**Background**

A regional drainage authority runs storm-water pumping stations on rivers that carry leaves, reeds, timber and litter. Its own workshop builds the station equipment and needs an automatically raked bar screen to protect the pumps. It expects to build six a year.

**Goals**

- Keep solids over 16 mm out of the pumps.
- Raise up to 800 kg of debris a stroke at 100 mm/s, including logs up to 225 mm thick.
- Drop the debris onto a conveyor whose edge is 0.9 m above the deck.
- Hold the load when power fails. Stop on an obstruction before damage, and let the operator back off.
- Last 20 years at 25,000 cycles a year.
- Cover the moving rake above the deck, with a view of the discharge.
- Cost no more than €140,000 each to build.

**Constraints**

- The channel walls are 3820 mm apart. The screen stands at 75 degrees on a level sill and a level concrete deck 3.81 m above it. The channel floor may be flush with the sill.
- Water stands up to 3 m above the sill. A blinded rack may see a difference in level of 1.5 m.
- Headroom over the deck is 6.1 m. The site crane lifts 7.5 t.
- The supply is 200 V three-phase, with 3 kW of motor power.
- It works outdoors in gritty raw water, with wind pressure up to 1 kPa.

---

**What the load asks**

At 75 degrees, 800 kg pulls down the rack with 800 × 9.81 × sin 75° = 7.6 kN. I allow 1.3 t for the carriage and rake, which adds 12.3 kN. With friction, climbing takes about 21 kN. At 100 mm/s that is 2.1 kW, so 3 kW is enough if the machine has one powered motion and no more.

**One rake that climbs**

An endless chain screen would need two loops of more than 11 m each and a return shaft in the grit at the sill. A rake on ropes has only its weight to get down through packed debris. I choose a carriage that climbs fixed racks in the side frames. It can push down, and it brings its wearing parts up above the deck.

The rake hangs on arms below the carriage. At the foot the drive shaft is 1.92 m above the sill, so 3 m of water covers it. Arms long enough to keep it dry would raise the head by at least 1.1 m, from 5.5 to 6.6 m, and the headroom is 6.1 m. The gearmotors are therefore submersible.

**A rack that stands when blinded**

The rack has 177 stainless bars of 6 × 50 at a 20 mm pitch, which leaves gaps of 14 mm. They are welded into notched ties as three panels. Four box beams of 150 × 100 × 8 in S355 carry them, 940 mm apart.

A 1.5 m head puts 13.8 kN/m on a beam. Over 3.75 m that gives 24.3 kN m, or 174 MPa at a section modulus of 140 cm³. The cost aim keeps stainless steel to the rack panels and small parts such as pins and stub shafts. The frames are painted carbon steel.

**Two cogs on pins**

A cut rack would be 6.7 m of milled teeth a side, replaced in long pieces. I use 84 pins a side at 80 mm pitch, each with a bushed roller, and any one can be changed alone. A keeper bolted between two pins stops both from sliding and turning.

- **Motors.** One motor would need 3600 N m in a single box, with all its reaction on one carriage plate. Two of 1.5 kW, each giving 1800 N m at 7.5 rpm, sit beside their own cogs. The pitch radius is 127.3 mm, so together they lift 28.2 kN. A cross tube of 101.6 × 12.5 keeps the cogs in step.
- **Stub shafts.** At the drives' peak of 42 kN each cog bears 21 kN, about 130 mm outside its bearing. That bends the 70 mm shaft with 2.7 kN m, or 81 MPa.
- **Bearings.** While climbing, the water-lubricated plain bearings see about 3.7 MPa.
- **Pins.** The same 21 kN on a 20 mm pin spanning 43 mm gives at most 225 N m and 288 MPa. Hardened 420 is good for about 600.
- **Brakes.** One brake holds 20 N m × 190 / 0.1273 m = 29.8 kN, so either holds the load alone.

**Swinging without a motor**

A powered cylinder would need hoses or another drive on a carriage that goes under water. Instead, follower rollers ride down on rails and hold the rake open. At the foot they run off, and two coil springs swing the rake in against oil dampers. On the way up the rollers pass below the rails. At the head, ramps open the rake and lift the rollers through flaps that shut behind them.

The payload tries to open the rake with 7.6 kN × 0.95 m = 7.2 kN m, a little more with the rake's weight. Shut, the springs give 2 × 20.0 kN × 0.261 m, or about 10.5 kN m. Open, each bears 28.4 kN at 600 MPa, so they are hot-coiled, shot-peened and preset.

**Logs, jams and the comb**

The shelf's outer edge stands about 180 mm above the bars, well over the middle of a 225 mm log. The lowest drive parts clear the bars by 263 mm. The teeth are bevelled, so the rake can ride over small pieces wedged in the bars.

Each gearmotor's torque arm sits between two springs totalling 121 N/mm. After 40 mm a switch trips: 121 × 40 × 0.37 m = 1.79 kN m, or 28 kN for the pair. The drives run on a little after the trip, so the rake is sized for their peak of 42 kN. Less the carriage's weight, 29.7 kN is left at the comb. In mid-span that bends the rake beam with 22.8 kN m: 366 MPa in a 6 mm wall, past the yield of S355, but 252 MPa in the 100 × 100 × 10 tube I use.

If one 300 mm comb plate takes the whole jam, it bends the shelf behind it with 3.3 kN m. A 10 mm shelf would see about 650 MPa; at 16 mm it sees 255. Half of that moment goes into each wall at the beam's corner, about 327 MPa if the lengths beside the plate give no help. In mid-span the beam's own 252 MPa crosses it there, and the two together make about 500.

**Discharge and hood**

The comb pushes debris over a dead plate to a lip 1.27 m above the deck, and a chute ends at 1.02 m. Wet reeds stick, so a hinged polyethylene blade wipes the shelf. The rake moves it and gas springs return it.

The hood is 2 mm sheet with lipped trays as its roof; their bolted edges are its ribs. Acrylic panes show the discharge. The wide openings beside them have closed hatches of 3 mm steel: the rake passes about 110 mm below, and slots of 32 mm would let an arm through to it. Wind at 1 kPa bends a side sheet at 81 MPa. Level soles with four anchors each carry the head on the deck.

**Making six a year**

No mould or casting pattern pays at this volume. Plates are laser-cut, frames and sheets folded, and beams sawn from stock sections. Machining is mostly for turned parts such as shafts, hubs, rollers and pins, and for cogs and combs. Seats that must line up are bored or reamed after welding.

**Cables, assembly and service**

A spring reel a side keeps the trailing cable taut. It winds round a fixed arm on the carriage, so the plug bears no pull.

The upper frames are welded to their cross members, then the rack and lower frames are joined to them. The carriage runs in from the foot before the lowest eight pins a side are fitted. The rake, wiring and hood sheets follow. With the carriage secured at the head, and the cross tube, coupling hub and torque springs taken off, a gearmotor draws off inward. Changing a cog rim means taking the carriage out.

**Check against the brief**

- **Solids over 16 mm:** met between the bars, with 14 mm gaps. The 95 mm between rack and wall on each side must be closed by concrete cast up to the rack's edge angles.
- **800 kg at 100 mm/s on 3 kW, 200 V:** met, about 21 kN needed and 28.2 kN available.
- **Logs of 225 mm:** met for clearance, 263 mm. Carrying them over the plate is to be tested; a full load in one rigid lump may be lost there, so the springs' hold on the comb has to be worked out for it.
- **Conveyor at 0.9 m:** met, 1.02 m.
- **Power failure:** met, 29.8 kN a brake against 19.9 kN.
- **Obstructions:** trip at 28 kN, to be tested. Backing off needs a hold-to-run button in the site's relay panel to bridge the tripped switch; the panel isn't in the model. At the drives' peak of 42 kN the stresses in shelf and beam, taken singly, stay below yield. Together they don't if one comb plate takes the whole jam in mid-span: about 500 MPa against 355. The help from the lengths beside it must be worked out before release, and the beam's wall thickened if that falls short.
- **500,000 cycles:** to be tested. The springs and flap pins decide it, with the wear of bushes and bearings in gritty water.
- **Covers and view:** the view is met, and the closed roof and sides cover the rake. The cover is missed at the mouth and the discharge: both stay open, so arms can reach the moving rake. Before release, fixed barriers for both must come with the machine. Their length, height and anchors have to be worked out from the station's deck and its conveyor, and the model doesn't have them yet.
- **Channel, sill and deck:** met. Rigid parts below deck are 3800 mm wide, and the rake clears a flush floor by 13 mm.
- **3 m of water:** met, the bars reach 3.49 m.
- **1.5 m head:** met for the beams' strength; the anchors of their legs are to be checked in the site's concrete. The beams sag about 16 mm, which leaves 9 of the teeth's 25 mm in mid-channel.
- **Headroom:** met, 5.5 m.
- **Crane:** 6 to 7 t by estimate, to be weighed.
- **Wind:** met for the side sheets, 81 of 235 MPa. The roof trays and the large head sheet are to be tested, and the anchors checked in the site's concrete.
- **€140,000:** not costed yet; the parts must be priced before release. Painted steel, stock sections and the unpowered swing serve it.

Two more weak spots remain. The rake must pass between the pin racks, so the outermost gap on each side is not combed. A strip must close both gaps; the model has none yet. If both drives' peak falls on one rack, its pin sees 576 MPa, with almost nothing in reserve; the yield strength of the hardened pins is still to be checked.

design.py (build123d, millimetres) builds the pieces and their assembly, and ends with product, the parts list, where each made piece names the folder of its shop programs. Its other words: bodies: what moves as one, the first standing still; joins: how the copies of a body hold; joints: a tree, each at 0 in the pose drawn; after: joints that move first; holds_by: the pair that keeps a setting, or hand, or load; stops: copies that meet at the end of a range; loops: pins that close a linkage; couples: gears, screws, belts and cables; springs: their two ends; cables: drawn only; order: each copy with the way it comes from, and how far; show: about six seconds of the product at work; along: threaded on before the wire is fixed; yearly: how many are made in a year; spec: the ratings, loads, sizes and flows of such a product; drives: what moves each axis; tools: tool points with their payload. Part 1 of 5:

FILE: design.py
"""Single-rake climbing bar screen, lying on its back: x across the channel, y up the screen from the foot of the bars, z off the floor."""

import math

from build123d import *


# Installed, it leans on a level sill and a level deck; the site's concrete is cast up to the edge angles, and the side seals press on walls 3820 apart.
# All screws and nuts are stainless A2-70. Those in tapped holes are set with threadlocker.
# Steel that goes under water has three coats of paint, and its tubes are sealed.
INCLINE = 75
LEAN = math.tan(math.radians(90 - INCLINE))  # a level line gains so much y as it loses z

# Fits and fasteners
RUN = 0.05  # a running or sliding fit, taken off the shaft
PRESS = 0.07  # a shrunk hub under its shaft
SPIGOT_PLAY = 0.2  # a spigot that only centres, taken off the spigot
WELD_PLAY = 0.4  # a cut hole over the boss that is welded in it
LEAD = 1  # lead-in chamfer
CLEAR = {6: 6.6, 8: 9, 10: 11, 12: 13.5, 16: 17.5, 18: 20, 20: 22}  # clearance holes
HEXAGON = {6: (10, 4, 5.2), 8: (13, 5.3, 6.8), 10: (16, 6.4, 8.4), 12: (18, 7.5, 10.8), 16: (24, 10, 14.8), 18: (24, 0, 4), 20: (30, 12.5, 18)}  # across flats, head, nut
LOCK_NUT = (22.6, 19.6)  # ISO 7040 M16: collar, height
CLINCH = (11, 4, 8.7, 0.9)  # self-clinching nut M6: body and its height, shank and its length
LARGE_WASHER, WIDE_HOLE = (6.4, 18, 1.6), 8  # ISO 7093 M6, and the hole under it
CIRCLIP = {20: (19, 1.2, 1.3, 2.6), 25: (23.9, 1.2, 1.3, 3), 30: (28.6, 1.5, 1.6, 3.5), 50: (47, 2, 2.15, 5.1)}  # DIN 471: groove diameter, ring, groove width, ring width
BUSH = {20: (23, 25), 30: (34, 30), 50: (55, 30)}  # ISO 3547 wrapped bushes: outside, length
KEY_W, KEY_H, KEY_DEPTH, KEY_HUB = 20, 12, 7.5, 4.9  # DIN 6885 for a 70 shaft
DOWEL_D, DOWEL_L = 12, 30  # ISO 2338
VENT_D, VENT_L = 8, 8  # an ISO 4026 screw shuts a tube's vent after welding
SHOULDER = {8: (6, 11, 13, 5.5, 4), 12: (10, 16, 18, 9, 6), 20: (16, 22, 30, 14, 10)}  # ISO 7379: thread, its length, head, its height, socket

# Bar rack
FACE_Z = 300  # the bars' upstream face
BAR_T, BAR_H, BAR_L, BAR_PITCH, BAR_MITRE = 6, 50, 3650, 20, 45
PANELS, PANEL_BARS = 3, 59
PANEL_W = PANEL_BARS * BAR_PITCH
TIE_T, TIE_H, TIE_NOTCH, TIE_PLAY, TIE_L = 6, 50, 15, 0.3, PANEL_W - 2
TIE_YS = (40, *range(380, 3201, 470), 3600)
TIE_Z = FACE_Z - BAR_H + TIE_NOTCH - TIE_H
EDGE_W, EDGE_H, EDGE_T = 46, 75, 6
EDGE_X = PANEL_W + TIE_L / 2
FISH_L, FISH_H, FISH_T, FISH_PITCH = 76, 32, 10, 42
RACK_BEAM = (150, 100, 8)  # height, width, wall; they bear a head of 1.5 m on a blinded rack
RACK_BEAM_YS = TIE_YS[1::2]
LEG_W, LEG_T, FOOT_H, HANGER_H, HANGER_Z, HANGER_PITCH, ANCHOR_Z = 140, 12, 235, 620, 530, 80, 32

# Side frames
WEB_X, FRAME_T, FRAME_R, FRAME_FLANGE = 1874, 8, 10, 66  # outer face of the web
INSIDE_X = WEB_X - FRAME_T
FRAME_Y0, SPLICE_Y, FRAME_Y1 = 1500, 3800, 9240
FRAME_TOP, LOWER_BOTTOM = 1070, 470
RIB_T, RIB_Z, RIB_FOOT_X, RIB_FOOT_H, RIB_NOTCH, RIB_HEAD, RIB_WAIST = 16, 530, 1765, 45, 10, 56, 100
LOWER_RIB_YS, UPPER_RIB_YS = (1710, 2440, 3000, 3788), (3812, 4440, 5320, 6040, 6760, 7320, 7800, 8200)
END_BOLT_X, END_BOLT_ZS, END_LUG_H = 1845, (580, 940), 140
END_T, END_X1, END_EAR_H = 12, 1900, 40
SPLICE_T, SPLICE_YS, SPLICE_ZS = 12, (3560, 3690), (530, 870, 950)
SPLICE_OUTLINE = ((3520, 490), (3800, 490), (3960, 20), (4170, 20), (3935, 980), (3835, 980), (3835, 1300), (3765, 1300), (3765, 1145), (3680, 1145), (3680, 980), (3520, 980))
SEAL_W, SEAL_H, SEAL_T, SEAL_L, SEAL_Z, SEAL_STRIP = 40, 60, 8, 2160, 1050, (30, 5)
SEAL_YS, SEAL_BOLT_Z = range(80, SEAL_L, 500), 1010
EYE_D, EYE_REACH, EYE_T, EYE_HOLE = 100, 60, 25, 40
STAY, STAY_AT, STAY_X, STAY_THREAD = (60.3, 3.2), (6360, 488), 1740, 36
STAY_END_STEPS, STAY_BOSS_D = ((STAY[0] - 2 * STAY[1] - 2 * SPIGOT_PLAY, 20), (76, 70)), 50
STAY_BOSS_X = STAY_X + STAY_END_STEPS[1][1]

# Travel: pin racks, cogs and guide tracks
TRAVEL = (-150, 6100)  # at the foot, the rake swings shut just above a channel floor that is flush with the sill
SHAFT_Y, SHAFT_Z, AXLE_Y = 2000, 740, 2870
PIN_PITCH, PIN_D, PIN_L, PIN_Y0, STRIP_PINS, STRIPS = 80, 20, 70, 1600, 28, 3
PIN_ROLLER_D, PIN_ROLLER_L = 36, 28
COG_TEETH, COG_TIP_R, COG_T, COG_X, COG_PLAY, COG_ROOT_PLAY = 10, 158, 20, 1790, 0.6, 3
COG_R = COG_TEETH * PIN_PITCH / math.tau
PIN_Z = SHAFT_Z - COG_R
STRIP_H, STRIP_L, INNER_T, STRIP_GAP, OUTER_T, STRIP_X = 78, STRIP_PINS * PIN_PITCH, 10, 30, 16, 1775  # the rake rises between the racks
RIB_X = STRIP_X + INNER_T + STRIP_GAP + OUTER_T
STRIP_Z = RIB_Z + RIB_FOOT_H - RIB_NOTCH
PIN_STEPS, PIN_X = ((PIN_D - RUN, PIN_L),), RIB_X + 2 * LEAD - PIN_L
PIN_SLOT_W, PIN_SLOT_FLOOR, PIN_SLOT_R = 7, 6, 0.5  # the floor is counted from the axis
KEEPER_W, KEEPER_T, KEEPER_PLAY, KEEPER_BOLT = 25, 6, 0.5, (8, 16)
KEEPER_L, KEEPER_X = PIN_PITCH - 2 * PIN_SLOT_FLOOR - KEEPER_PLAY, STRIP_X - KEEPER_T
PIN_SLOT_Z = KEEPER_X + KEEPER_T / 2 - PIN_X
TRACK, TRACK_PLAY, TRACK_Y1 = (44, 16), 1, 9200  # flats above and below the guide rollers
STOP_BLOCK, STOP_BLOCK_L, STOP_BOLTS, BUFFER_D, BUFFER_H, BUFFER_STUD = (50, 60), 130, (60, 105), 40, 30, 20
GUIDE_D, GUIDE_FLANGE_D, GUIDE_FLANGE, GUIDE_TREAD, GUIDE_X = 137, 160, 8, 30, 1812.5
TRACK_GAP = GUIDE_D + TRACK_PLAY
TRACK_ZS = (SHAFT_Z - TRACK_GAP / 2 - TRACK[1], SHAFT_Z + TRACK_GAP / 2 + TRACK[1])  # their outer faces
STOP_FACES = (SHAFT_Y + TRAVEL[0] - GUIDE_D / 2, AXLE_Y + TRAVEL[1] + GUIDE_D / 2)

# Carriage and drive
PLATE_X, PLATE_T = 1616, 20
PLATE_Y0, PLATE_Y1 = 1860, 2970
PLATE_OUTLINE = ((PLATE_Y0, 640), (PLATE_Y1, 640), (PLATE_Y1, 820), (2825, 820), (2580, 1180), (2580, 1460), (2400, 1460), (2270, 1410), (2010, 1130), (PLATE_Y0, 840))
PLATE_BORE, PLATE_GLAND, PLATE_EARTH = 100, (2230, 1000), (2490, 1150)
CROSS_TUBE, CROSS_TUBES = (88.9, 6), ((2510, 960), (AXLE_Y, SHAFT_Z))
TUBE_FLANGE, TUBE_FLANGE_T, TUBE_BOLTS, TUBE_PILOT = 150, 20, 106, 25
DRIVE_TUBE, SHAFT_D, JOURNAL_D = (101.6, 12.5), 70, 50
GEARBOX_X, GEARBOX_L, GEARBOX_R, GEARBOX_HUB, GEARBOX_WHEEL, MOTOR_OFFSET, MOTOR_D, MOTOR_L = 1445, 160, 95, 100, (160, 50), 210, 176, 345
JOURNAL_X, SHAFT_END_X = COG_X + COG_T, 1856
# With the carriage chained at the head and the drive tube unbolted, a coupling hub and its gearmotor are drawn off inward.
COUPLING_D, COUPLING_T, COUPLING_R, COUPLING_BOLTS, COUPLING_L, COUPLING_FLATS, FITTED_D = 190, 20, 75, 4, 80, 148, 12
COUPLING_STEPS, COUPLING_BORE = ((COUPLING_D, COUPLING_T), (110, COUPLING_L - COUPLING_T)), SHAFT_D - RUN - PRESS
STUB_X = GEARBOX_X - COUPLING_L
DRIVE_TUBE_X = STUB_X - COUPLING_T
STUB_STEPS = ((SHAFT_D - RUN, JOURNAL_X - STUB_X), (JOURNAL_D - RUN, SHAFT_END_X - JOURNAL_X))  # no shoulder where it is bent most
GUIDE_CLIP_X = GUIDE_X + GUIDE_FLANGE + GUIDE_TREAD + 0.5
KEYS = ((1525, 125), (1765, 70), (1405, 70))  # middle and length, under gearmotor, cog and coupling
UNIT_SIDE, UNIT_BOLTS, UNIT_FLANGE, UNIT_H, UNIT_RING_D, UNIT_RING_Z, UNIT_RING_L = 193, 152, 22, 54, 87, 5.8, 74.6  # sizes of a UCF214
SPACER_BORE, SPACER_STEPS = SHAFT_D + 0.3, ((85, PLATE_X + PLATE_T + UNIT_RING_Z - GEARBOX_X - GEARBOX_L),)
HUB_X = PLATE_X + PLATE_T + UNIT_RING_Z + UNIT_RING_L
HUB_D, HUB_FLANGE_D, HUB_FLANGE_T, HUB_BOLT_R, HUB_BOLTS, HUB_SCREW_X = 110, 175, 15, 72, 5, 1745
HUB_STEPS = ((HUB_D, COG_X - HUB_FLANGE_T - HUB_X), (HUB_FLANGE_D, HUB_FLANGE_T), (HUB_D - SPIGOT_PLAY, COG_T))
WASHER = (50.3, 78, 2)  # bore, outside, thickness
GUIDE_STEPS = ((GUIDE_FLANGE_D, GUIDE_FLANGE), (GUIDE_D, GUIDE_TREAD))
BRACKET_W, BRACKET_T, BRACKET_L = 80, 30, 121
TORQUE_ARM, LUG_T, NOSE_D, NOSE_XS, FORK = 370, 20, 40, (1490, 1600), (42, 28)  # the fork's width, and its depth behind the nose's middle
TORQUE_SPRING_D = 105
# The nose gives 1 mm for each 0.7 kN at the racks. It leaves its switch 40 up, lifting 28 kN, and 4 down, pushing 3 kN.
TORQUE_SPRINGS = dict(wire=15, outer=TORQUE_SPRING_D, active_coils=8, free_length=281, fitted_length=255), dict(wire=11, outer=TORQUE_SPRING_D, active_coils=5.5, free_length=205, fitted_length=135)  # closed ends
SEAT_STEPS, SEAT_THREAD = ((TORQUE_SPRING_D, 12), (70, 15), (42, 87)), 30
SEAT_RECESS_D, SEAT_RECESS = 48, 20  # the lower nut lies in it, so that the carriage passes a log of 254 on the bars
SPOOL_STEPS, SPOOL_WAIST, SPOOL_BORE, SPOOL_GUIDE = ((78, 8), (TORQUE_SPRING_D, 60), (70, 8), (42, 80)), (40, NOSE_D + 0.4), 25.3, (25, 2)
SEAT_L, SPOOL_L, SPOOL_FACE = sum(l for _, l in SEAT_STEPS), sum(l for _, l in SPOOL_STEPS), SPOOL_STEPS[1][1] / 2
SPOOL_MIDDLE = SPOOL_STEPS[0][1] + SPOOL_FACE
SEAT_ZS = [SPOOL_FACE + spring["fitted_length"] + SEAT_STEPS[0][1] for spring in TORQUE_SPRINGS]  # from the nose up and down to a seat's back
SPOOL_TRAVEL = (SEAT_L + SPOOL_MIDDLE - SEAT_ZS[1], SEAT_ZS[0] - SEAT_L - SPOOL_L + SPOOL_MIDDLE)  # past a trip, 7 mm of the carriage's travel or more
OVERLOAD = [round(math.degrees(math.asin(z / TORQUE_ARM)), 2) for z in SPOOL_TRAVEL]
TORQUE_ROD_L = 520
FLAG_X, FLAG_Z, FLAG_T, FLAG_YS, HEAD_FLAG_W = 1807, 742, 10, (1650, 3020), 100  # the edges that the limit switches see
OILER_X, OILER_Y, OILER_Z, OILER_STEM = 1732, 1488, 772, 40
OILER_EAR, OUTRIGGER_LAP = (24, 34, 12), (60, 38)
BRUSH_X, BRUSH_Y, BRUSH_HEAD, BRISTLES = 1795, 1812, (20, 15), (16, 16)
PIPE, PIPE_R, PIPE_SOCKET, PIPE_END = (6, 1), 20, 12, 35
PIPE_Y = OILER_Y + OILER_STEM - PIPE_SOCKET
PIPE_OFFSET = (BRUSH_X - OILER_X, BRUSH_Y - OILER_STEM + PIPE_SOCKET - PIPE_Y)

# Rake
ARM_X, ARM_Z, ARM_Y1 = 1535, 1350, 2290
ARM = (60, 140, 8, 12)  # width, height, wall, corner: hot-finished; the wall bears the follower lever's stub
PIVOT = (2350, ARM_Z)
SWING = (-1, 20.5)
RAKE_L, RAKE_BEAM, RAKE_Y, RAKE_Z = 3480, (100, 100, 10, 15), 75, 1290  # the beam's rear and upper face; hot-finished, it bears the drives' peak
# Shut, the shelf leans 5.5 degrees forward and carries logs. The teeth's bevel leans 24.5 back, and lifts the rake over what is wedged in the bars and stands up to 40 high.
COMB_TILT, COMB_DROP, COMB_T, BEVEL, TOOTH_TIP = 15, 137, 25, 30, 5
COMB_H, TOOTH_W, TOOTH_L, TOOTH_NOSE, COMB_BOLT_H, COMB_BOLT_EDGE = 100, 8, 35, 2, 60, 22
COMB_TEETH, END_COMB_TEETH, COMBS = 15, 12, 10
SHELF_W, SHELF_T, SHELF_FOOT = 170, 16, 39
SHELF_EDGE = TOOTH_TIP + SHELF_FOOT * math.tan(math.radians(BEVEL)) - COMB_T
BEAM_CORNER = (RAKE_Y - RAKE_BEAM[3], RAKE_Z - RAKE_BEAM[1] + RAKE_BEAM[3])  # the centre of the rounded corner that the shelf is welded to
FLANGE_W, FLANGE_T, FLANGE_TOP, BEAM_FLANGE_Z, ARM_FLANGE_Z, FLANGE_BOLTS, FLANGE_BOLT_Z = 170, 12, 1432, 1250, 1275, (114, 88), 1354
ARM_Y0, CAP_T, CAP_VENT = RAKE_Y + 2 * FLANGE_T, 8, 52
RAKE_BEAM_AT = (RAKE_Y - RAKE_BEAM[0] / 2, RAKE_Z - RAKE_BEAM[1] / 2)
BEAM_CAP_X = RAKE_L / 2 - CAP_T  # caps seal the rake beam
GUSSET_T, GUSSET_NOSE, SIDE_GUSSET, SIDE_GUSSET_PITCH = 10, 22, (72, 45), 40
CROSS_BEAM, CROSS_BEAM_AT = (100, 100, 4), (1590, 1360)
FOLLOWER_TUBE = (88.9, 4)
FOLLOWER_TUBE_AT = (CROSS_BEAM_AT[0] - CROSS_BEAM[0] / 2 - FOLLOWER_TUBE[0] / 2, ARM_Z + ARM[1] / 2 + FOLLOWER_TUBE[0] / 2)
LEVER_X, LEVER_T = 1680, 20
LEVER_OUTLINE = ((1440, 1520), (1440, 1400), (1540, 1270), (1660, 1052), (1755, 1052), (1755, 1150), (1655, 1425), (1560, 1520))
CLAMP_X, CLAMP_POST, CLAMP_TOP, STRAP_W, STRAP_T, STRAP_BOLTS = 1145, (110, 50, 8), 1570, 70, 4, 40
CLAMP_BOLT_ZS, CLAMP_PAD = (1548, 1362), (50, 10)
CHEEK_T = 10
CHEEK_OUTLINE = ((2050, 1292), (2560, 1292), (2595, 1222), (2640, 1222), (2665, 1247), (2665, 1320), (2420, 1410), (2050, 1410))
BOSS_X, PIVOT_WASHERS = 1485, 3  # more or fewer washers take up the weldments' widths, and centre the teeth in the bars
BOSS_STEPS = ((85, PLATE_X - PIVOT_WASHERS * WASHER[2] - 0.5 - BOSS_X),)
CABLE_ARM_STEPS, PIVOT_BORE_L, PIVOT_SCREW_X = ((80, 189),), 122, 1680
PIVOT_PIN_STEPS, PIVOT_LOCK = ((65, 10), (JOURNAL_D - RUN, 250)), (12.5, 12)
PIVOT_PIN_X = BOSS_X - 0.5 - PIVOT_PIN_STEPS[0][1]
PAD_L, PAD_T, SHUT_STOP_Y, OPEN_STOP_Y, STOP_SCREW_L, STOP_SCREW_OUT = 80, 20, 2000, 2510, 80, 45
STRUT_FOOT, STRUT_HEAD, STRUT_EYE, STRUT_LUG = (2945, 785), (2625, 1260), 50, (125, 72)  # a lug's diameters round tube and pin
STRUT_L = math.dist(STRUT_FOOT, STRUT_HEAD)
STRUT_ANGLE = math.degrees(math.atan2(STRUT_FOOT[0] - STRUT_HEAD[0], STRUT_HEAD[1] - STRUT_FOOT[1]))
DAMPER_D, DAMPER_NECK, DAMPER_L, DAMPER_ROD, STRUT_SEAT_D, STRUT_SEAT_T, STRUT_SEAT_Z = 80, 60, 350, 25, 210, 15, 115
# The two springs hold the comb in the bars with 10.5 kN m; 800 kg pushed up the bars ask 8. The struts lean, so that the open rake bears no more: 10.1 kN m.
# With the rake open each bears 28.4 kN: 600 MPa, and 730 on the coil's inside. They are hot-coiled from peeled 51CrV4, tempered to 1500 MPa, shot-peened and preset, with ground ends
RAKE_SPRING = dict(wire=28, outer=210, active_coils=10, free_length=668, fitted_length=395)
STRUT_SPIGOT = (RAKE_SPRING["outer"] - 2 * RAKE_SPRING["wire"] - 4, 20)
STRUT_PIN_D = 25
STRUT_PIN_STEPS = ((35, 6), (STRUT_PIN_D + 0.02, 87))  # driven into its fork, so that the damper's bush turns on it
STRUT_GROOVE = STRUT_PIN_STEPS[0][1] + ARM[0] + 2 * CHEEK_T + 0.5
AXLE_X, AXLE_D = PLATE_X - TUBE_FLANGE_T, 70
AXLE_STEPS = ((TUBE_PILOT - RUN, TUBE_FLANGE_T), (AXLE_D, JOURNAL_X - PLATE_X), STUB_STEPS[-1])

# Follower track: a rail to ride down on, a ramp and a flap at the head
RAIL_X, RAIL_W, RAIL_T, RAIL_Y0, RAIL_Y1 = 1765, 80, 12, 1690, 7372
RAIL_Z = FRAME_TOP - FRAME_T
FOLLOWER_D, FOLLOWER_L, FOLLOWER_X = 80, 30, 1759
FOLLOWER = (1700, RAIL_Z + FOLLOWER_D / 2)
FOLLOWER_PIN_STEPS = ((50, FOLLOWER_X - 0.5 - LEVER_X), (30 - RUN, 36.5))
FOLLOWER_CLIP_X = FOLLOWER_X + FOLLOWER_L + 0.5
RAMP_X, RAMP_T, RAMP_Y, RAMP_ANGLE, RAMP_RUN, RAMP_FLAT, RAMP_Z = 1760, 25, 7690, 30, 385, 200, 830
RAMP_SLOPE = math.tan(math.radians(RAMP_ANGLE))
RAMP_BOSS_D, RAMP_BOSSES = 50, ((7580, 935), (7710, 1010), (7850, 935))
FLAP_R, FLAP_Y, FLAP_TIP, FLAP_HEEL, FLAP_SPRING_ARM = 32, 7400, 6, 50, 55
FLAP_Z = RAIL_Z - FLAP_R
RAMP_BASE_T, RAMP_BASE_YS, RAMP_BASE_ZS = 16, (7340, 7900), (TRACK_ZS[1] + 1, RAIL_Z - FRAME_R)
RAMP_BASE_X = INSIDE_X - RAMP_BASE_T
FLAP_PIN_STEPS = ((40, RAMP_BASE_X - RAMP_X - RAMP_T - 0.5), (20 - RUN, 32))
FLAP_PIN_BEVEL = 15  # filled with weld all round, before the ramp base goes into the frame
FLAP_GROOVE = FLAP_PIN_STEPS[0][1] + RAMP_T + 1
SPRING_PIN_D, SPRING_PIN_HOLE, SPRING_PIN_L, FLAP_SPRING_X = 10, 10.2, 70, 1817
HOOK_GROOVE = (7, 3)  # diameter and width
HOOK_GROOVE_Z = FLAP_SPRING_X - RAMP_X - HOOK_GROOVE[1] / 2
FLAP_SPRING = dict(wire=2, outer=18, active_coils=30, free_length=90, fitted_length=110)
FLAP_SPRING_Y, FLAP_SPRING_Z = FLAP_Y + FLAP_SPRING_ARM, FLAP_Z - SPRING_PIN_D / 2 - FLAP_SPRING["fitted_length"]
SPRING_PINS = ((FLAP_SPRING_Y, FLAP_Z), (FLAP_SPRING_Y, FLAP_SPRING_Z - SPRING_PIN_D / 2))
FLAP_LIFT = math.degrees(math.asin((FLAP_R - SPRING_PIN_D / 2) / FLAP_SPRING_ARM))  # its spring pin meets the frame's flange

# Apron, chute and wiper
APRON_Z, APRON_T, APRON_Y0 = 264, 4, 3690
APRON_LEAD, LIP_Y, CHUTE_ANGLE, CHUTE_L = (35, 20), 5250, 50, 300
SHEET_T, BACK_YS, BACK_W = 2, (6350, 7800, FRAME_Y1), 2 * INSIDE_X - 4
MEMBER, MEMBER_YS = (150, 75, 4), (3950, 4500, 5040, 6480, 7800, 9200)
EYE_YS, MEMBER_Z = (MEMBER_YS[1], MEMBER_YS[4]), APRON_Z - APRON_T - MEMBER[0] / 2
# The blade lands at the shelf's outer edge, behind the load, and sweeps toward the teeth.
WIPER, WIPER_SWING, WIPER_X = (5520, 70), 55, 1836
BLADE_TIP, BLADE_SLOPE, BLADE_W, BLADE_T, BLADE_BEVEL, BLADE_L = (5580, 468), 15, 150, 15, (13, 2), RAKE_L
BLADES, BLADE_GAP, BLADE_HOLES = 4, 4, (-380, 0, 380)  # short lengths with wide holes: the plastic grows with heat
BLADE_XS = [(k - (BLADES - 1) / 2) * BLADE_L / BLADES for k in range(BLADES)]
BLADE_BOLT_XS = [x + u for x in BLADE_XS for u in BLADE_HOLES]
BLADE_OUTLINE = ((0, 0), (BLADE_W, 0), (BLADE_W, BLADE_T), (BLADE_BEVEL[0], BLADE_T), (0, BLADE_BEVEL[1]))
BLADE_STRIP, BLADE_SLOT = (40, 3), 10
WIPER_TUBE, WIPER_END_T, WIPER_END_W = (50, 50, 6), 10, 84
WIPER_ARM_W, WIPER_ARM_T, WIPER_BOLTS = 70, 20, (310, 380)
TAIL_L, TAIL_W, TAIL_ANGLE = 100, 26, 125  # the arm's tail, for the gas spring
WIPER_PIN_L = 60
WIPER_BOSS_STEPS = ((50, WIPER_PIN_L - 2),)
WIPER_STOP_D, WIPER_STOP_ARM = 30, 230
GAS_L, GAS_STROKE, GAS_ROD, GAS_TUBE, GAS_BODY, GAS_BORE, GAS_EYE, GAS_T, GAS_END = 304, 100, 10, 22, 153, 8.1, 16, 10, 24  # gas spring 10/22
GAS_FITTED, GAS_BOSS_D, GAS_PIN_L, GAS_THREAD = 300, 30, 12, 15

# Hood
HOOD_Y0, ROOF_Z, ROOF_RIB, ROOF_LIP, ROOF_BOLT_Z, ROOF_BOLT_X, ROOF_BOLT_PITCH = 3840, 1678, 55, 35, 24, 1848, 300
ROOF_X, ROOF_R = WEB_X + SHEET_T, 3 * SHEET_T
NARROW, WIDE = 600, 900
ROOF_WIDTHS = (NARROW, WIDE, NARROW, WIDE, WIDE, NARROW, WIDE)
ROOF_YS = [HOOD_Y0 + sum(ROOF_WIDTHS[:k]) for k in range(len(ROOF_WIDTHS) + 1)]
RIB_BOLT_XS = range(-1800, 1801, 900)
SIDE_W, SIDE_Z, SIDE_FLANGE, SIDE_SCREW_Z, SIDE_SCREWS, SIDE_PANELS = 900, 1000, 56, 1020, (-300, 300), 6
SIDE_YS = [HOOD_Y0 + (k + 0.5) * SIDE_W for k in range(SIDE_PANELS)]
PORTAL, PORTAL_YS, PORTAL_FOOT = (40, 60, 3), (5640, 7440, 9190), (60, 100, 8)
PORTAL_TOP = ROOF_Z - 2 * SHEET_T - 2
MOUTH_X, MOUTH_BEAM, MOUTH_Z, MOUTH_POST, MOUTH_POST_Z = 2000, (130, 80, 8), 1595, (60, 80, 8), 1030
MOUTH_POST_X = WEB_X + SPLICE_T + MOUTH_POST[0] / 2
MOUTH_Y = HOOD_Y0 - MOUTH_BEAM[1]
MOUTH_T, MOUTH_STRIP_Z, MOUTH_STRIP_H, MOUTH_SIDE_W, MOUTH_SIDE_ZS = 4, 1590, 60, 130, (1250, 1490)
MOUTH_BOLT_XS = (-1920, *range(-1620, 1621, 360), 1920)
MOUTH_PAD, MOUTH_PAD_X, MOUTH_PAD_Z = (60, 50, 12), 570, 1682
DECK_FOOT, DECK_FOOT_L, DECK_FOOT_Y, DECK_FOOT_Z, DRAIN_D = (150, 100, 6), 180, 3730, 1100, 12
SOLE_W, SOLE_T = 230, 16
SOLE_ENDS, ANCHOR_X, ANCHORS = (-60, 1090), 2060, (150, 290, 900, 1040)  # along the deck, downstream from the foot
SOLE_GUSSET, SOLE_GUSSETS = (200, 120), (220, 970)
DECK_FOOT_X = MOUTH_POST_X + MOUTH_POST[0] / 2 + DECK_FOOT[0] / 2
GRAB_D, GRAB_R, GRAB_XS, GRAB_Z, GRAB_PITCH = 20, 30, (-2040, -1910), 1800, 28
WINDOW_Y, WINDOW_L, COVER_T, COVER_LAP = 6390, 660, 3, 30
WIDE_HATCH_W, WIDE_HATCH_X, HATCH_RIB = 780, 985, (20, 12)
HATCH_W, HATCH_XS = 320, (410, 1590)
SIGHT_W, SIGHT_Y, HAND_HOLE_Y = 290, 5110, 4065
ROOF_LUG, ROOF_LUG_L, ROOF_LUG_XS, ROOF_LUG_Y = (50, 70, 5), 100, (-1780, 0, 1780), 5480
COWL_X, COWL_Y, COWL_W, COWL_L, COWL_H, COWL_FOOT, COWL_LEAN = -1280, 9000, 400, 240, 165, 35, 30
HEAD_SHEET_Z = 262

# Electrics
BOX, BOX_Y, BOX_Z, BOX_WALL, BOX_LUG, BOX_GLANDS = (300, 200, 110), SIDE_YS[1], 760, 1.5, 20, 50
ENTRY_Y, ENTRY_Z, LANE_X, ARM_CLIP_X = SIDE_YS[-1], 1150, 1735, 1772
ESTOP, ESTOP_Y, ESTOP_Z, ESTOP_LUG = (68, 53), 4750, BOX_Z + BOX_GLANDS, 44
SWITCH_D, SWITCH_L, SWITCH_GAP, SWITCH_LEAD, SWITCH_TAB, SWITCH_TAB_Z = 18, 60, 4, 25, (50, 50, 8), 712
SWITCH_X, SWITCH_Z = INSIDE_X - STOP_BLOCK[0] - SWITCH_TAB[0] / 2, FLAG_Z - SWITCH_GAP
SWITCH_YS = [flag + end + way * SWITCH_LEAD for flag, end, way in zip(FLAG_YS, TRAVEL, (1, -1))]
TRIP_X, TRIP_RISE = NOSE_XS[1] + SWITCH_GAP, 18
SOCKET, SOCKET_AT, SOCKET_LUG, SOCKET_GLANDS, PLUG = (90, 90, 46), (2490, 1400), 57, 28, (40, 60)
GLAND_D, SMALL_GLAND_D, GLAND_PITCH, GLAND_L = 25, 16, 1.5, 30
EARTH_D, EARTH_LUG, FRAME_EARTH = 4, (12, 6.4, 0.8, 11, 4, 10.5), (BOX_Y + 290, BOX_Z + BOX_GLANDS)  # ring, hole, thickness, neck, barrel and its length
TRAILING_D, MOTOR_CABLE_D, SIGNAL_D, CLIP_BAND, CLIP_LEG = 16, 14, 6, 2.3, 10
COIL_X, COIL_Y, COIL_Z, COIL_R = 1280, 2200, 845, 110  # spare cable, tied on each motor
REEL_CORE, REEL_D, REEL_W, REEL_T, REEL_HOUSING, REEL_AXLE, REEL_BOLTS, REEL_THREAD = 260, 360, 90, 3, 160, 40, 90, 16  # two layers hold the stroke
REEL_AT, REEL_R = (8930, ARM_Z + (REEL_CORE - CABLE_ARM_STEPS[0][0]) / 2), (REEL_CORE + TRAILING_D) / 2
REEL_X, REEL_GLAND, REEL_BRACKET = 1838, 30, (180, 12)
SIGNAL_Z, SUPPLY_Z, CLIP_YS = 680, 930, range(5700, 8501, 700)  # outside the web
FOOT_LEAD_Z, FOOT_CLIP_YS = 497, range(1760, 4001, 560)  # inside the web, under the ribs
LEAD_GLANDS = ((4200, FOOT_LEAD_Z), (SWITCH_YS[1], 600))

RIGHT, UP, AHEAD, DOWN, BACK, LEFT = (1, 0, 0), (0, 0, 1), (0, 1, 0), (0, 0, -1), (0, -1, 0), (-1, 0, 0)
ALONG_X, ALONG_Y = (0, 90, 0), (90, 0, 0)
STANDING, HANGING = (Align.CENTER, Align.CENTER, Align.MIN), (Align.CENTER, Align.CENTER, Align.MAX)
CUT = Mode.SUBTRACT
SIDES = (1, -1)


def turned_about(centre, point, angle):
    """A point (y, z) after turning about an axis along x."""
    c, s, dy, dz = math.cos(math.radians(angle)), math.sin(math.radians(angle)), point[0] - centre[0], point[1] - centre[1]
    return centre[0] + c * dy - s * dz, centre[1] + s * dy + c * dz


def relative(points, origin):
    return [(u - origin[0], v - origin[1]) for u, v in points]


def comb_bolt_xs(teeth):
    return [k * (teeth * BAR_PITCH / 2 - COMB_BOLT_EDGE) for k in (-1, 0, 1)]


def cover_holes(w, l):
    return [(i * (w - COVER_LAP) / 2, k * (l - COVER_LAP) / 2) for i in SIDES for k in SIDES]


def clip_reach(d):
    """From a cable to the screw of its clip."""
    return d / 2 + CLIP_LEG


COMB_XS = [(k - (COMBS - 1) / 2) * COMB_TEETH * BAR_PITCH for k in range(COMBS)]
END_COMB_XS = [s * (COMBS * COMB_TEETH + END_COMB_TEETH) * BAR_PITCH / 2 for s in SIDES]
COMB_BOLT_XS = [x + u for xs, teeth in ((COMB_XS, COMB_TEETH), (END_COMB_XS, END_COMB_TEETH)) for x in xs for u in comb_bolt_xs(teeth)]
STOP_BOLT_YS = [[face + way * (BUFFER_H + u) for u in STOP_BOLTS] for face, way in zip(STOP_FACES, (-1, 1))]
COMB_TIP = turned_about(BEAM_CORNER, (RAKE_Y - COMB_T, BEAM_CORNER[1] - COMB_DROP), -COMB_TILT)
WIPER_TUBE_AT = turned_about(BLADE_TIP, (BLADE_TIP[0] + BLADE_W - WIPER_TUBE[0] / 2, BLADE_TIP[1] - WIPER_TUBE[1] / 2), BLADE_SLOPE)
WIPER_REACH = math.dist(WIPER, WIPER_TUBE_AT)
WIPER_ANGLE = math.degrees(math.atan2(WIPER_TUBE_AT[1] - WIPER[1], WIPER_TUBE_AT[0] - WIPER[0]))


def on_wiper_arm(along, aside=0, swing=0):
    return turned_about(WIPER, (WIPER[0] + along, WIPER[1] + aside), WIPER_ANGLE - swing)


# Sections


def hollow_section(w, h, wall, r=None):
    """A rectangular hollow section; a cold-formed one has its corners rounded by twice the wall."""
    r = r or 2 * wall
    with BuildSketch() as section:
        RectangleRounded(w, h, r)
        RectangleRounded(w - 2 * wall, h - 2 * wall, r - wall, mode=CUT)
    return section.sketch


def ring_section(d, wall):
    with BuildSketch() as section:
        Circle(d / 2)
        Circle(d / 2 - wall, mode=CUT)
    return section.sketch


def channel_section(w, h, wall):
    """A channel with its back on the x axis."""
    with BuildSketch() as section:
        Rectangle(w, h, align=(Align.CENTER, Align.MIN))
        with Locations((0, wall)):
            Rectangle(w - 2 * wall, h, align=(Align.CENTER, Align.MIN), mode=CUT)
    return section.sketch


def angle_section(w, h, wall):
    with BuildSketch() as section:
        Polygon((0, 0), (w, 0), (w, wall), (wall, wall), (wall, h), (0, h), align=None)
    return section.sketch


def folded_section(line, t, r):
    """Sheet of thickness t that lies to the left of a line, bent at its corners to the inside radius r."""
    near = [Vector(*p) for p in line]
    normals = [Vector(a.Y - b.Y, b.X - a.X).normalized() for a, b in zip(near, near[1:])]
    far = [p + (a + b) * t / (1 + a.dot(b)) for p, a, b in zip(near, normals[:1] + normals, normals + normals[-1:])]
    with BuildSketch() as section:
        Polygon(*near, *far[::-1], align=None)
        for k in range(1, len(near) - 1):
            corners = (near[k], far[k]) if normals[k - 1].cross(normals[k]).Z > 0 else (far[k], near[k])
            for corner, radius in zip(corners, (r + t, r)):
                fillet(section.vertices().sort_by_distance(corner)[0], radius)
    return section.sketch


def stepped_outline(steps):
    """(radius, z) along a turned piece of steps (diameter, length), with a lead-in at each end and on each shoulder."""
    points, z = [], 0
    for k, (d, length) in enumerate(steps):
        r = d / 2
        points += [(r - LEAD, z), (r, z + LEAD)] if k == 0 or steps[k - 1][0] < d else [(r, z)]
        z += length
        points += [(r, z - LEAD), (r - LEAD, z)] if k == len(steps) - 1 or steps[k + 1][0] < d else [(r, z)]
    return points


def turned_section(steps, bore=0):
    """Half of a turned piece, to be revolved about z."""
    length, r = sum(l for _, l in steps), bore / 2
    inside = [(r + LEAD, length), (r, length - LEAD), (r, LEAD), (r + LEAD, 0)] if bore else [(0, length), (0, 0)]
    with BuildSketch(Plane.XZ) as section:
        Polygon(*stepped_outline(steps), *inside, align=None)
    return section.sketch


def groove_section(d, z):
    """The groove of a DIN 471 circlip, from z upward."""
    with BuildSketch(Plane.XZ) as section:
        with Locations((CIRCLIP[d][0] / 2, z)):
            Rectangle(d / 4, CIRCLIP[d][2], align=Align.MIN)
    return section.sketch


def gusset_section(w, h):
    with BuildSketch() as section:
        Polygon((0, 0), (w, 0), (w, GUSSET_T), (GUSSET_T, h), (0, h), align=None)
    return section.sketch


# Bar rack


def make_rack_bar():
    with BuildPart() as bar:
        with BuildSketch(Plane.YZ):  # the head end slopes down to the apron
            Polygon((0, -BAR_H), (BAR_L, -BAR_H), (BAR_L - BAR_H * math.tan(math.radians(BAR_MITRE)), 0), (0, 0), align=None)
        extrude(amount=BAR_T / 2, both=True)
    return bar.part


def make_rack_tie():
    with BuildPart() as tie:
        with BuildSketch():
            Rectangle(TIE_L, TIE_H, align=(Align.CENTER, Align.MIN))
            with Locations((0, TIE_H)), GridLocations(BAR_PITCH, 0, PANEL_BARS, 1):
                Rectangle(BAR_T + TIE_PLAY, 2 * TIE_NOTCH, mode=CUT)
            with Locations(*[(s * (PANEL_W / 2 - k * FISH_PITCH), FISH_H / 2) for s in SIDES for k in (0.5, 1.5)]):
                Circle(CLEAR[10] / 2, mode=CUT)
        extrude(amount=TIE_T)
    return tie.part


def make_edge_angle():
    with BuildPart() as edge:
        extrude(angle_section(EDGE_W, EDGE_H, EDGE_T), BAR_L)
    return edge.part


def make_fish_plate():
    with BuildPart() as plate:
        with BuildSketch():
            Rectangle(FISH_L, FISH_H)
            with GridLocations(FISH_PITCH, 0, 2, 1):
                Circle(10 / 2, mode=CUT)
        extrude(amount=FISH_T)
    return plate.part


def make_rack_beam():
    with BuildPart() as beam:
        extrude(hollow_section(*RACK_BEAM), 2 * WEB_X)
    return beam.part


def leg_section(y0, y1, height, lean=0):
    """Closes the end of a rack beam, which stands at y = 0."""
    with BuildSketch() as leg:
        Polygon((y0 + lean * height, 0), (y1, 0), (y1, height), (y0, height), align=None)
        fillet(leg.vertices(), 5)
        with Locations((0, ANCHOR_Z), (0, TIE_Z - RACK_BEAM[0] / 2)):  # an M20 anchor; the beam's vent, which is welded shut last
            Circle(CLEAR[20] / 2, mode=CUT)
    return leg.sketch


def make_sill_plate():
    """Its lower edge stands level on the sill."""
    with BuildPart() as plate:
        extrude(leg_section(-RACK_BEAM_YS[0], LEG_W / 2, FOOT_H, LEAN), LEG_T)
    return plate.part


def make_foot_plate():
    with BuildPart() as plate:
        extrude(leg_section(-LEG_W / 2, LEG_W / 2, FOOT_H), LEG_T)
    return plate.part


def make_hanger_plate():
    with BuildPart() as plate:
        extrude(leg_section(-LEG_W / 2, LEG_W / 2, HANGER_H), LEG_T)
        with Locations((0, HANGER_Z)), GridLocations(HANGER_PITCH, 0, 2, 1):
            Cylinder(CLEAR[16] / 2, 3 * LEG_T, mode=CUT)
    return plate.part


# Side frames; their origin is on the floor, under the web's outer face at the splice


def frame_section(bottom):
    return Plane.XZ * folded_section(((-FRAME_FLANGE, bottom), (0, bottom), (0, FRAME_TOP), (-FRAME_FLANGE, FRAME_TOP)), FRAME_T, FRAME_R)


HANGER_BOLTS = [(y + k * HANGER_PITCH / 2, HANGER_Z) for y in RACK_BEAM_YS[2:] for k in SIDES]
SPLICE_BOLTS, SPLICE_DOWELS = [(y, z) for y in SPLICE_YS for z in SPLICE_ZS], [(sum(SPLICE_YS) / 2, z) for z in SPLICE_ZS[::2]]
LOWER_WEB_HOLES = {
    CLEAR[16]: HANGER_BOLTS + SPLICE_BOLTS + [(y, SHAFT_Z) for y in STOP_BOLT_YS[0]],
    DOWEL_D: SPLICE_DOWELS,
    8: [(FRAME_Y0 + y, SEAL_BOLT_Z) for y in SEAL_YS],
    6: [(y, FOOT_LEAD_Z + clip_reach(SIGNAL_D)) for y in FOOT_CLIP_YS if y < SPLICE_Y],
}
BOX_SCREWS = [(BOX_Y + i * (BOX[0] + BOX_LUG) / 2, BOX_Z + k * (BOX[1] - BOX_LUG) / 2) for i in SIDES for k in SIDES]
ESTOP_SCREWS = [(ESTOP_Y, ESTOP_Z + k * ESTOP_LUG) for k in SIDES]
OUTER_CLIP_SCREWS = [(y, z + clip_reach(d)) for z, d in ((SIGNAL_Z, SIGNAL_D), (SUPPLY_Z, TRAILING_D)) for y in CLIP_YS]
UPPER_WEB_HOLES = {
    CLEAR[16]: [(y, SHAFT_Z) for y in STOP_BOLT_YS[1]],
    SMALL_GLAND_D: LEAD_GLANDS,
    WIPER_BOSS_STEPS[0][0] + WELD_PLAY: [WIPER],
    CLEAR[20]: [STAY_AT],
    8: [(y + u, SIDE_SCREW_Z) for y in SIDE_YS for u in SIDE_SCREWS],
    6: [(y, FOOT_LEAD_Z + clip_reach(SIGNAL_D)) for y in FOOT_CLIP_YS if y > SPLICE_Y] + OUTER_CLIP_SCREWS + BOX_SCREWS + ESTOP_SCREWS + [FRAME_EARTH],
}


def make_lower_frame_right():
    with BuildPart() as frame:
        extrude(frame_section(LOWER_BOTTOM), SPLICE_Y - FRAME_Y0, dir=BACK)
        for d, places in LOWER_WEB_HOLES.items():
            with Locations(*[(0, y - SPLICE_Y, z) for y, z in places]):
                Cylinder(d / 2, 3 * FRAME_T, rotation=ALONG_X, mode=CUT)
    return frame.part


def make_lower_frame_left():
    with BuildPart() as frame:
        add(make_lower_frame_right())
        mirror(about=Plane.YZ, mode=Mode.REPLACE)
    return frame.part


def make_upper_frame_right():
    with BuildPart() as frame:
        extrude(frame_section(0), FRAME_Y1 - SPLICE_Y, dir=AHEAD)
        for d, places in UPPER_WEB_HOLES.items():
            with Locations(*[(0, y - SPLICE_Y, z) for y, z in places]):
                Cylinder(d / 2, 3 * FRAME_T, rotation=ALONG_X, mode=CUT)
    return frame.part


def make_upper_frame_left():
    with BuildPart() as frame:
        add(make_upper_frame_right())
        mirror(about=Plane.YZ, mode=Mode.REPLACE)
    return frame.part


def make_frame_rib():
    """Stands under the guide tracks and carries the pin rack."""
    with BuildPart() as rib:
        with BuildSketch():
            top, reach = TRACK_ZS[0] - RIB_Z, INSIDE_X - RIB_FOOT_X
            Polygon((0, 0), (0, top), (RIB_X - INSIDE_X, top), (RIB_X - INSIDE_X, RIB_FOOT_H), (-reach, RIB_FOOT_H), (-reach, 0), align=None)
            for x, t in ((STRIP_X + INNER_T, INNER_T), (RIB_X, OUTER_T)):
                with Locations((x - INSIDE_X, RIB_FOOT_H)):
                    Rectangle(t + TIE_PLAY, 2 * RIB_NOTCH, align=(Align.MAX, Align.CENTER), mode=CUT)
        extrude(amount=RIB_T)
    return rib.part


def make_rail_rib():
    """Stands on the guide tracks and carries the follower rail."""
    with BuildPart() as rib:
        with BuildSketch():
            top = RAIL_Z - RAIL_T - TRACK_ZS[1]
            Polygon((0, 0), (0, top), (-RIB_HEAD, top), (RIB_X - INSIDE_X, RIB_WAIST), (RIB_X - INSIDE_X, 0), align=None)
        extrude(amount=RIB_T)
    return rib.part


def make_end_lug():
    with BuildPart() as lug:
        with BuildSketch():
            Rectangle(2 * (INSIDE_X - END_BOLT_X), END_LUG_H)
            Circle(12 / 2, mode=CUT)
        extrude(amount=RIB_T)
    return lug.part


def make_lower_guide_track():
    with BuildPart() as track:
        Box(*TRACK, SPLICE_Y - FRAME_Y0, align=STANDING)
    return track.part


def make_upper_guide_track():
    with BuildPart() as track:
        Box(*TRACK, TRACK_Y1 - SPLICE_Y, align=STANDING)
    return track.part


def rack_strip(t):
    """The two strips of a rack are drilled and reamed in line once they are welded to the ribs."""
    with BuildPart() as strip:
        with BuildSketch():
            Rectangle(STRIP_L, STRIP_H, align=(Align.CENTER, Align.MIN))
            with Locations((0, PIN_Z - STRIP_Z)), GridLocations(PIN_PITCH, 0, STRIP_PINS, 1):
                Circle(PIN_D / 2, mode=CUT)
        extrude(amount=t)
    return strip.part


def make_inner_rack_strip():
    with BuildPart() as strip:
        add(rack_strip(INNER_T))
        with Locations((0, PIN_Z - STRIP_Z)), GridLocations(2 * PIN_PITCH, 0, STRIP_PINS // 2, 1):
            Cylinder(KEEPER_BOLT[0] / 2, INNER_T, align=STANDING, mode=CUT)
    return strip.part


def make_outer_rack_strip():
    return rack_strip(OUTER_T)


def make_rack_pin():
    """Bears in both strips with its full diameter; the keeper's slot lies outside the loaded span."""
    with BuildPart() as pin:
        revolve(turned_section(PIN_STEPS), Axis.Z)
        with BuildSketch(Plane.XZ):
            with Locations((PIN_SLOT_FLOOR, PIN_SLOT_Z)):
                RectangleRounded(PIN_D, PIN_SLOT_W, PIN_SLOT_R, align=(Align.MIN, Align.CENTER))
        extrude(amount=PIN_D, both=True, mode=CUT)
    return pin.part


def make_pin_keeper():
    """Lies in the slots of two rack pins, and keeps them from sliding out and from turning."""
    with BuildPart() as keeper:
        with BuildSketch():
            Rectangle(KEEPER_L, KEEPER_W)
            Circle(CLEAR[KEEPER_BOLT[0]] / 2, mode=CUT)
        extrude(amount=KEEPER_T)
    return keeper.part


def make_rack_roller():
    with BuildPart() as roller:
        revolve(turned_section(((PIN_ROLLER_D, PIN_ROLLER_L),), BUSH[PIN_D][0]), Axis.Z)
    return roller.part


def make_lower_rail():
    with BuildPart() as rail:
        Box(RAIL_W, RAIL_T, SPLICE_Y - RAIL_Y0, align=STANDING)
    return rail.part


def make_upper_rail():
    with BuildPart() as rail:
        Box(RAIL_W, RAIL_T, RAIL_Y1 - SPLICE_Y, align=STANDING)
    return rail.part


def make_ramp():
    with BuildPart() as ramp:
        with BuildSketch():
            Polygon((0, 0), (-RAMP_RUN, -RAMP_RUN * RAMP_SLOPE), (-RAMP_RUN, RAMP_Z - RAIL_Z), (RAMP_FLAT, RAMP_Z - RAIL_Z), (RAMP_FLAT, 0), align=None)
            with Locations(*relative(SPRING_PINS[1:], (RAMP_Y, RAIL_Z))):
                Circle(SPRING_PIN_HOLE / 2, mode=CUT)
        extrude(amount=RAMP_T)
    return ramp.part

def make_ramp_base():
    """Doubles the web where the ramp and the flap's pin stand on it."""
    with BuildPart() as base:
        Box(RAMP_BASE_YS[1] - RAMP_BASE_YS[0], RAMP_BASE_ZS[1] - RAMP_BASE_ZS[0], RAMP_BASE_T, align=Align.MIN)
        with Locations((SIDE_YS[4] + SIDE_SCREWS[0] - RAMP_BASE_YS[0], SIDE_SCREW_Z - RAMP_BASE_ZS[0], 0)):
            Cylinder(RAMP_BASE_T / 2, 2 * RAMP_BASE_T, mode=CUT)  # room for the tip of a side panel's bolt
    return base.part


def make_ramp_boss():
    with BuildPart() as boss:
        Cylinder(RAMP_BOSS_D / 2, RAMP_BASE_X - RAMP_X - RAMP_T, align=STANDING)
    return boss.part


def make_flap():
    """Its bevelled tip lies on the ramp: the follower lifts it from below, and comes back over it."""
    reach = RAMP_Y - FLAP_Y
    with BuildPart() as flap:
        with BuildSketch():
            Circle(FLAP_R)
            Polygon((0, FLAP_R), (0, -FLAP_R), (reach - FLAP_HEEL, FLAP_R - FLAP_HEEL * RAMP_SLOPE), (reach - FLAP_TIP, FLAP_R - FLAP_TIP * RAMP_SLOPE), (reach - FLAP_TIP, FLAP_R), align=None)
            Circle(BUSH[20][0] / 2, mode=CUT)
            with Locations((FLAP_SPRING_ARM, 0)):
                Circle(SPRING_PIN_HOLE / 2, mode=CUT)
        extrude(amount=RAMP_T)
    return flap.part


def make_flap_pin():
    with BuildPart() as pin:
        revolve(turned_section(FLAP_PIN_STEPS), Axis.Z)
        revolve(groove_section(20, FLAP_GROOVE), Axis.Z, mode=CUT)
        with BuildSketch(Plane.XZ), Locations((FLAP_PIN_STEPS[0][0] / 2, 0)):
            Polygon((0, 0), (0, FLAP_PIN_BEVEL), (-FLAP_PIN_BEVEL, 0), align=None)
        revolve(axis=Axis.Z, mode=CUT)
    return pin.part


def make_spring_pin():
    with BuildPart() as pin:
        revolve(turned_section([(SPRING_PIN_D, SPRING_PIN_L)]), Axis.Z)
        extrude(Plane.XY.offset(HOOK_GROOVE_Z) * ring_section(2 * SPRING_PIN_D, SPRING_PIN_D - HOOK_GROOVE[0] / 2), HOOK_GROOVE[1], mode=CUT)  # keeps the spring's hook
    return pin.part


def coil_spring(wire, outer, fitted_length, **_):
    with BuildPart() as spring:
        extrude(ring_section(outer, wire), fitted_length)
    return spring.part


def make_flap_spring():
    return coil_spring(**FLAP_SPRING)


def make_stop_block():
    with BuildPart() as block:
        Box(*STOP_BLOCK, STOP_BLOCK_L, align=HANGING)
        with Locations(*[(0, 0, -u) for u in STOP_BOLTS]):
            Cylinder(16 / 2, 2 * STOP_BLOCK[0], rotation=ALONG_X, mode=CUT)
        Cylinder(8 / 2, BUFFER_STUD + 6, align=HANGING, mode=CUT)
    return block.part


def make_end_plate():
    with BuildPart() as plate:
        with BuildSketch():
            inner, tip, ear = WEB_X - FRAME_FLANGE, SWITCH_X - SWITCH_TAB[0] / 2, (SWITCH_TAB_Z - END_EAR_H / 2, SWITCH_TAB_Z + END_EAR_H / 2)
            outline = ((inner, LOWER_BOTTOM), (END_X1, LOWER_BOTTOM), (END_X1, FRAME_TOP), (inner, FRAME_TOP), (inner, ear[1]), (tip, ear[1]), (tip, ear[0]), (inner, ear[0] - END_EAR_H))
            Polygon(*relative(outline, (WEB_X, 0)), align=None)
            with Locations(*[(END_BOLT_X - WEB_X, z) for z in END_BOLT_ZS]):
                Circle(CLEAR[12] / 2, mode=CUT)
        extrude(amount=END_T)
    return plate.part


def make_switch_tab():
    """Holds a limit switch inside the frame, under the path of its flag."""
    with BuildPart() as tab:
        Box(*SWITCH_TAB, align=STANDING)
        Cylinder(SWITCH_D / 2, 3 * SWITCH_TAB[2], mode=CUT)
    return tab.part


def make_side_seal():
    with BuildPart() as seal:
        extrude(angle_section(SEAL_W, SEAL_H, SEAL_T), SEAL_L)
        with Locations(*[(0, SEAL_Z - SEAL_BOLT_Z, y) for y in SEAL_YS]):
            Cylinder(CLEAR[8] / 2, 3 * SEAL_T, rotation=ALONG_X, mode=CUT)
    return seal.part


def make_seal_strip():
    with BuildPart() as strip:
        with BuildSketch():
            Rectangle(SEAL_L, SEAL_STRIP[0], align=(Align.MIN, Align.CENTER))
            with Locations(*[(y, 0) for y in SEAL_YS]):
                Circle(CLEAR[8] / 2, mode=CUT)
        extrude(amount=SEAL_STRIP[1])
    return strip.part


def make_lifting_eye():
    """Stands in line with a cross member. The machine is lifted on a spreader, with the carriage parked at the head."""
    with BuildPart() as eye:
        with BuildSketch():
            Polygon((0, -MEMBER[0] / 2), (EYE_REACH, -EYE_D / 2), (EYE_REACH, EYE_D / 2), (0, MEMBER[0] / 2), align=None)
            with Locations((EYE_REACH, 0)):
                Circle(EYE_D / 2)
                Circle(EYE_HOLE / 2, mode=CUT)
        extrude(amount=EYE_T)
    return eye.part


def make_stay_tube():
    """Holds the tracks' gauge across the discharge opening."""
    with BuildPart() as tube:
        extrude(ring_section(*STAY), 2 * STAY_X)
    return tube.part


def make_stay_end():
    with BuildPart() as end:
        revolve(turned_section(STAY_END_STEPS), Axis.Z)
        with Locations((0, 0, sum(l for _, l in STAY_END_STEPS))):
            Cylinder(20 / 2, STAY_THREAD, align=HANGING, mode=CUT)
    return end.part


def make_stay_boss():
    with BuildPart() as boss:
        extrude(ring_section(STAY_BOSS_D, (STAY_BOSS_D - CLEAR[20]) / 2), INSIDE_X - STAY_BOSS_X)
    return boss.part


def make_reel_bracket():
    w, t = REEL_BRACKET
    with BuildPart() as bracket:
        with BuildSketch():
            Circle(w / 2)
            Rectangle(w, REEL_AT[1] - FRAME_TOP, align=(Align.CENTER, Align.MAX))
            with GridLocations(REEL_BOLTS, REEL_BOLTS, 2, 2):
                Circle(CLEAR[10] / 2, mode=CUT)
        extrude(amount=t)
    return bracket.part


# Apron, chute and back


def make_cross_member():
    with BuildPart() as member:
        extrude(hollow_section(*MEMBER), 2 * INSIDE_X)
    return member.part


CHUTE_END = (-CHUTE_L * math.cos(math.radians(CHUTE_ANGLE)), -CHUTE_L * math.sin(math.radians(CHUTE_ANGLE)))


def make_apron():
    """The dead plate: its lower edge dips behind the bars, and its lip is folded back into the chute."""
    with BuildPart() as apron:
        line = (CHUTE_END, (0, 0), (APRON_Y0 - LIP_Y, 0), (APRON_Y0 - APRON_LEAD[0] - LIP_Y, -APRON_LEAD[1]))
        extrude(Plane.YZ * folded_section(line, APRON_T, 1.5 * APRON_T), BACK_W / 2, both=True)
    return apron.part


def make_discharge_cover():
    with BuildPart() as cover:
        extrude(Plane.YZ * folded_section((CHUTE_END, (0, 0), (BACK_YS[1] - BACK_YS[0] - 4, 0)), SHEET_T, SHEET_T), BACK_W / 2, both=True)
    return cover.part


def make_back_sheet():
    with BuildPart() as sheet:
        Box(BACK_W, BACK_YS[2] - BACK_YS[1] - 4, SHEET_T, align=(Align.CENTER, Align.MAX, Align.MIN))
    return sheet.part


# Wiper


def make_wiper_arm():
    with BuildPart() as arm:
        with BuildSketch():
            with Locations((WIPER_BOLTS[1] / 2, 0)):
                SlotCenterToCenter(WIPER_BOLTS[1], WIPER_ARM_W)
            with PolarLocations(TAIL_L / 2, 1, TAIL_ANGLE):
                SlotCenterToCenter(TAIL_L, TAIL_W)
            with PolarLocations(TAIL_L, 1, TAIL_ANGLE):
                Circle(SHOULDER[8][0] / 2, mode=CUT)
            Circle(SHOULDER[20][0] / 2, mode=CUT)
            with Locations(*[(u, 0) for u in WIPER_BOLTS]):
                Circle(12 / 2, mode=CUT)
        extrude(amount=WIPER_ARM_T)
    return arm.part


def make_wiper_end():
    with BuildPart() as end:
        with BuildSketch():
            with Locations(((WIPER_BOLTS[0] + WIPER_REACH) / 2, 0)):
                SlotCenterToCenter(WIPER_REACH - WIPER_BOLTS[0], WIPER_END_W)
            with Locations(*[(u, 0) for u in (*WIPER_BOLTS, WIPER_REACH)]):  # the last one vents the tube
                Circle(CLEAR[12] / 2, mode=CUT)
        extrude(amount=WIPER_END_T)
    return end.part


def make_wiper_tube():
    with BuildPart() as tube:
        extrude(hollow_section(*WIPER_TUBE), WIPER_X - WIPER_END_T, both=True)
        with Locations(*[(0, WIPER_TUBE[1] / 2, x) for x in BLADE_BOLT_XS]):
            Cylinder(6 / 2, 3 * WIPER_TUBE[2], rotation=ALONG_Y, mode=CUT)
    return tube.part


def make_wiper_blade():
    with BuildPart() as blade:
        with BuildSketch():
            Polygon(*BLADE_OUTLINE, align=None)
        extrude(amount=(BLADE_L / BLADES - BLADE_GAP) / 2, both=True)
        with Locations(*[(BLADE_W - WIPER_TUBE[0] / 2, 0, x) for x in BLADE_HOLES]):
            Cylinder(CLEAR[8] / 2, 3 * BLADE_T, rotation=ALONG_Y, mode=CUT)
    return blade.part
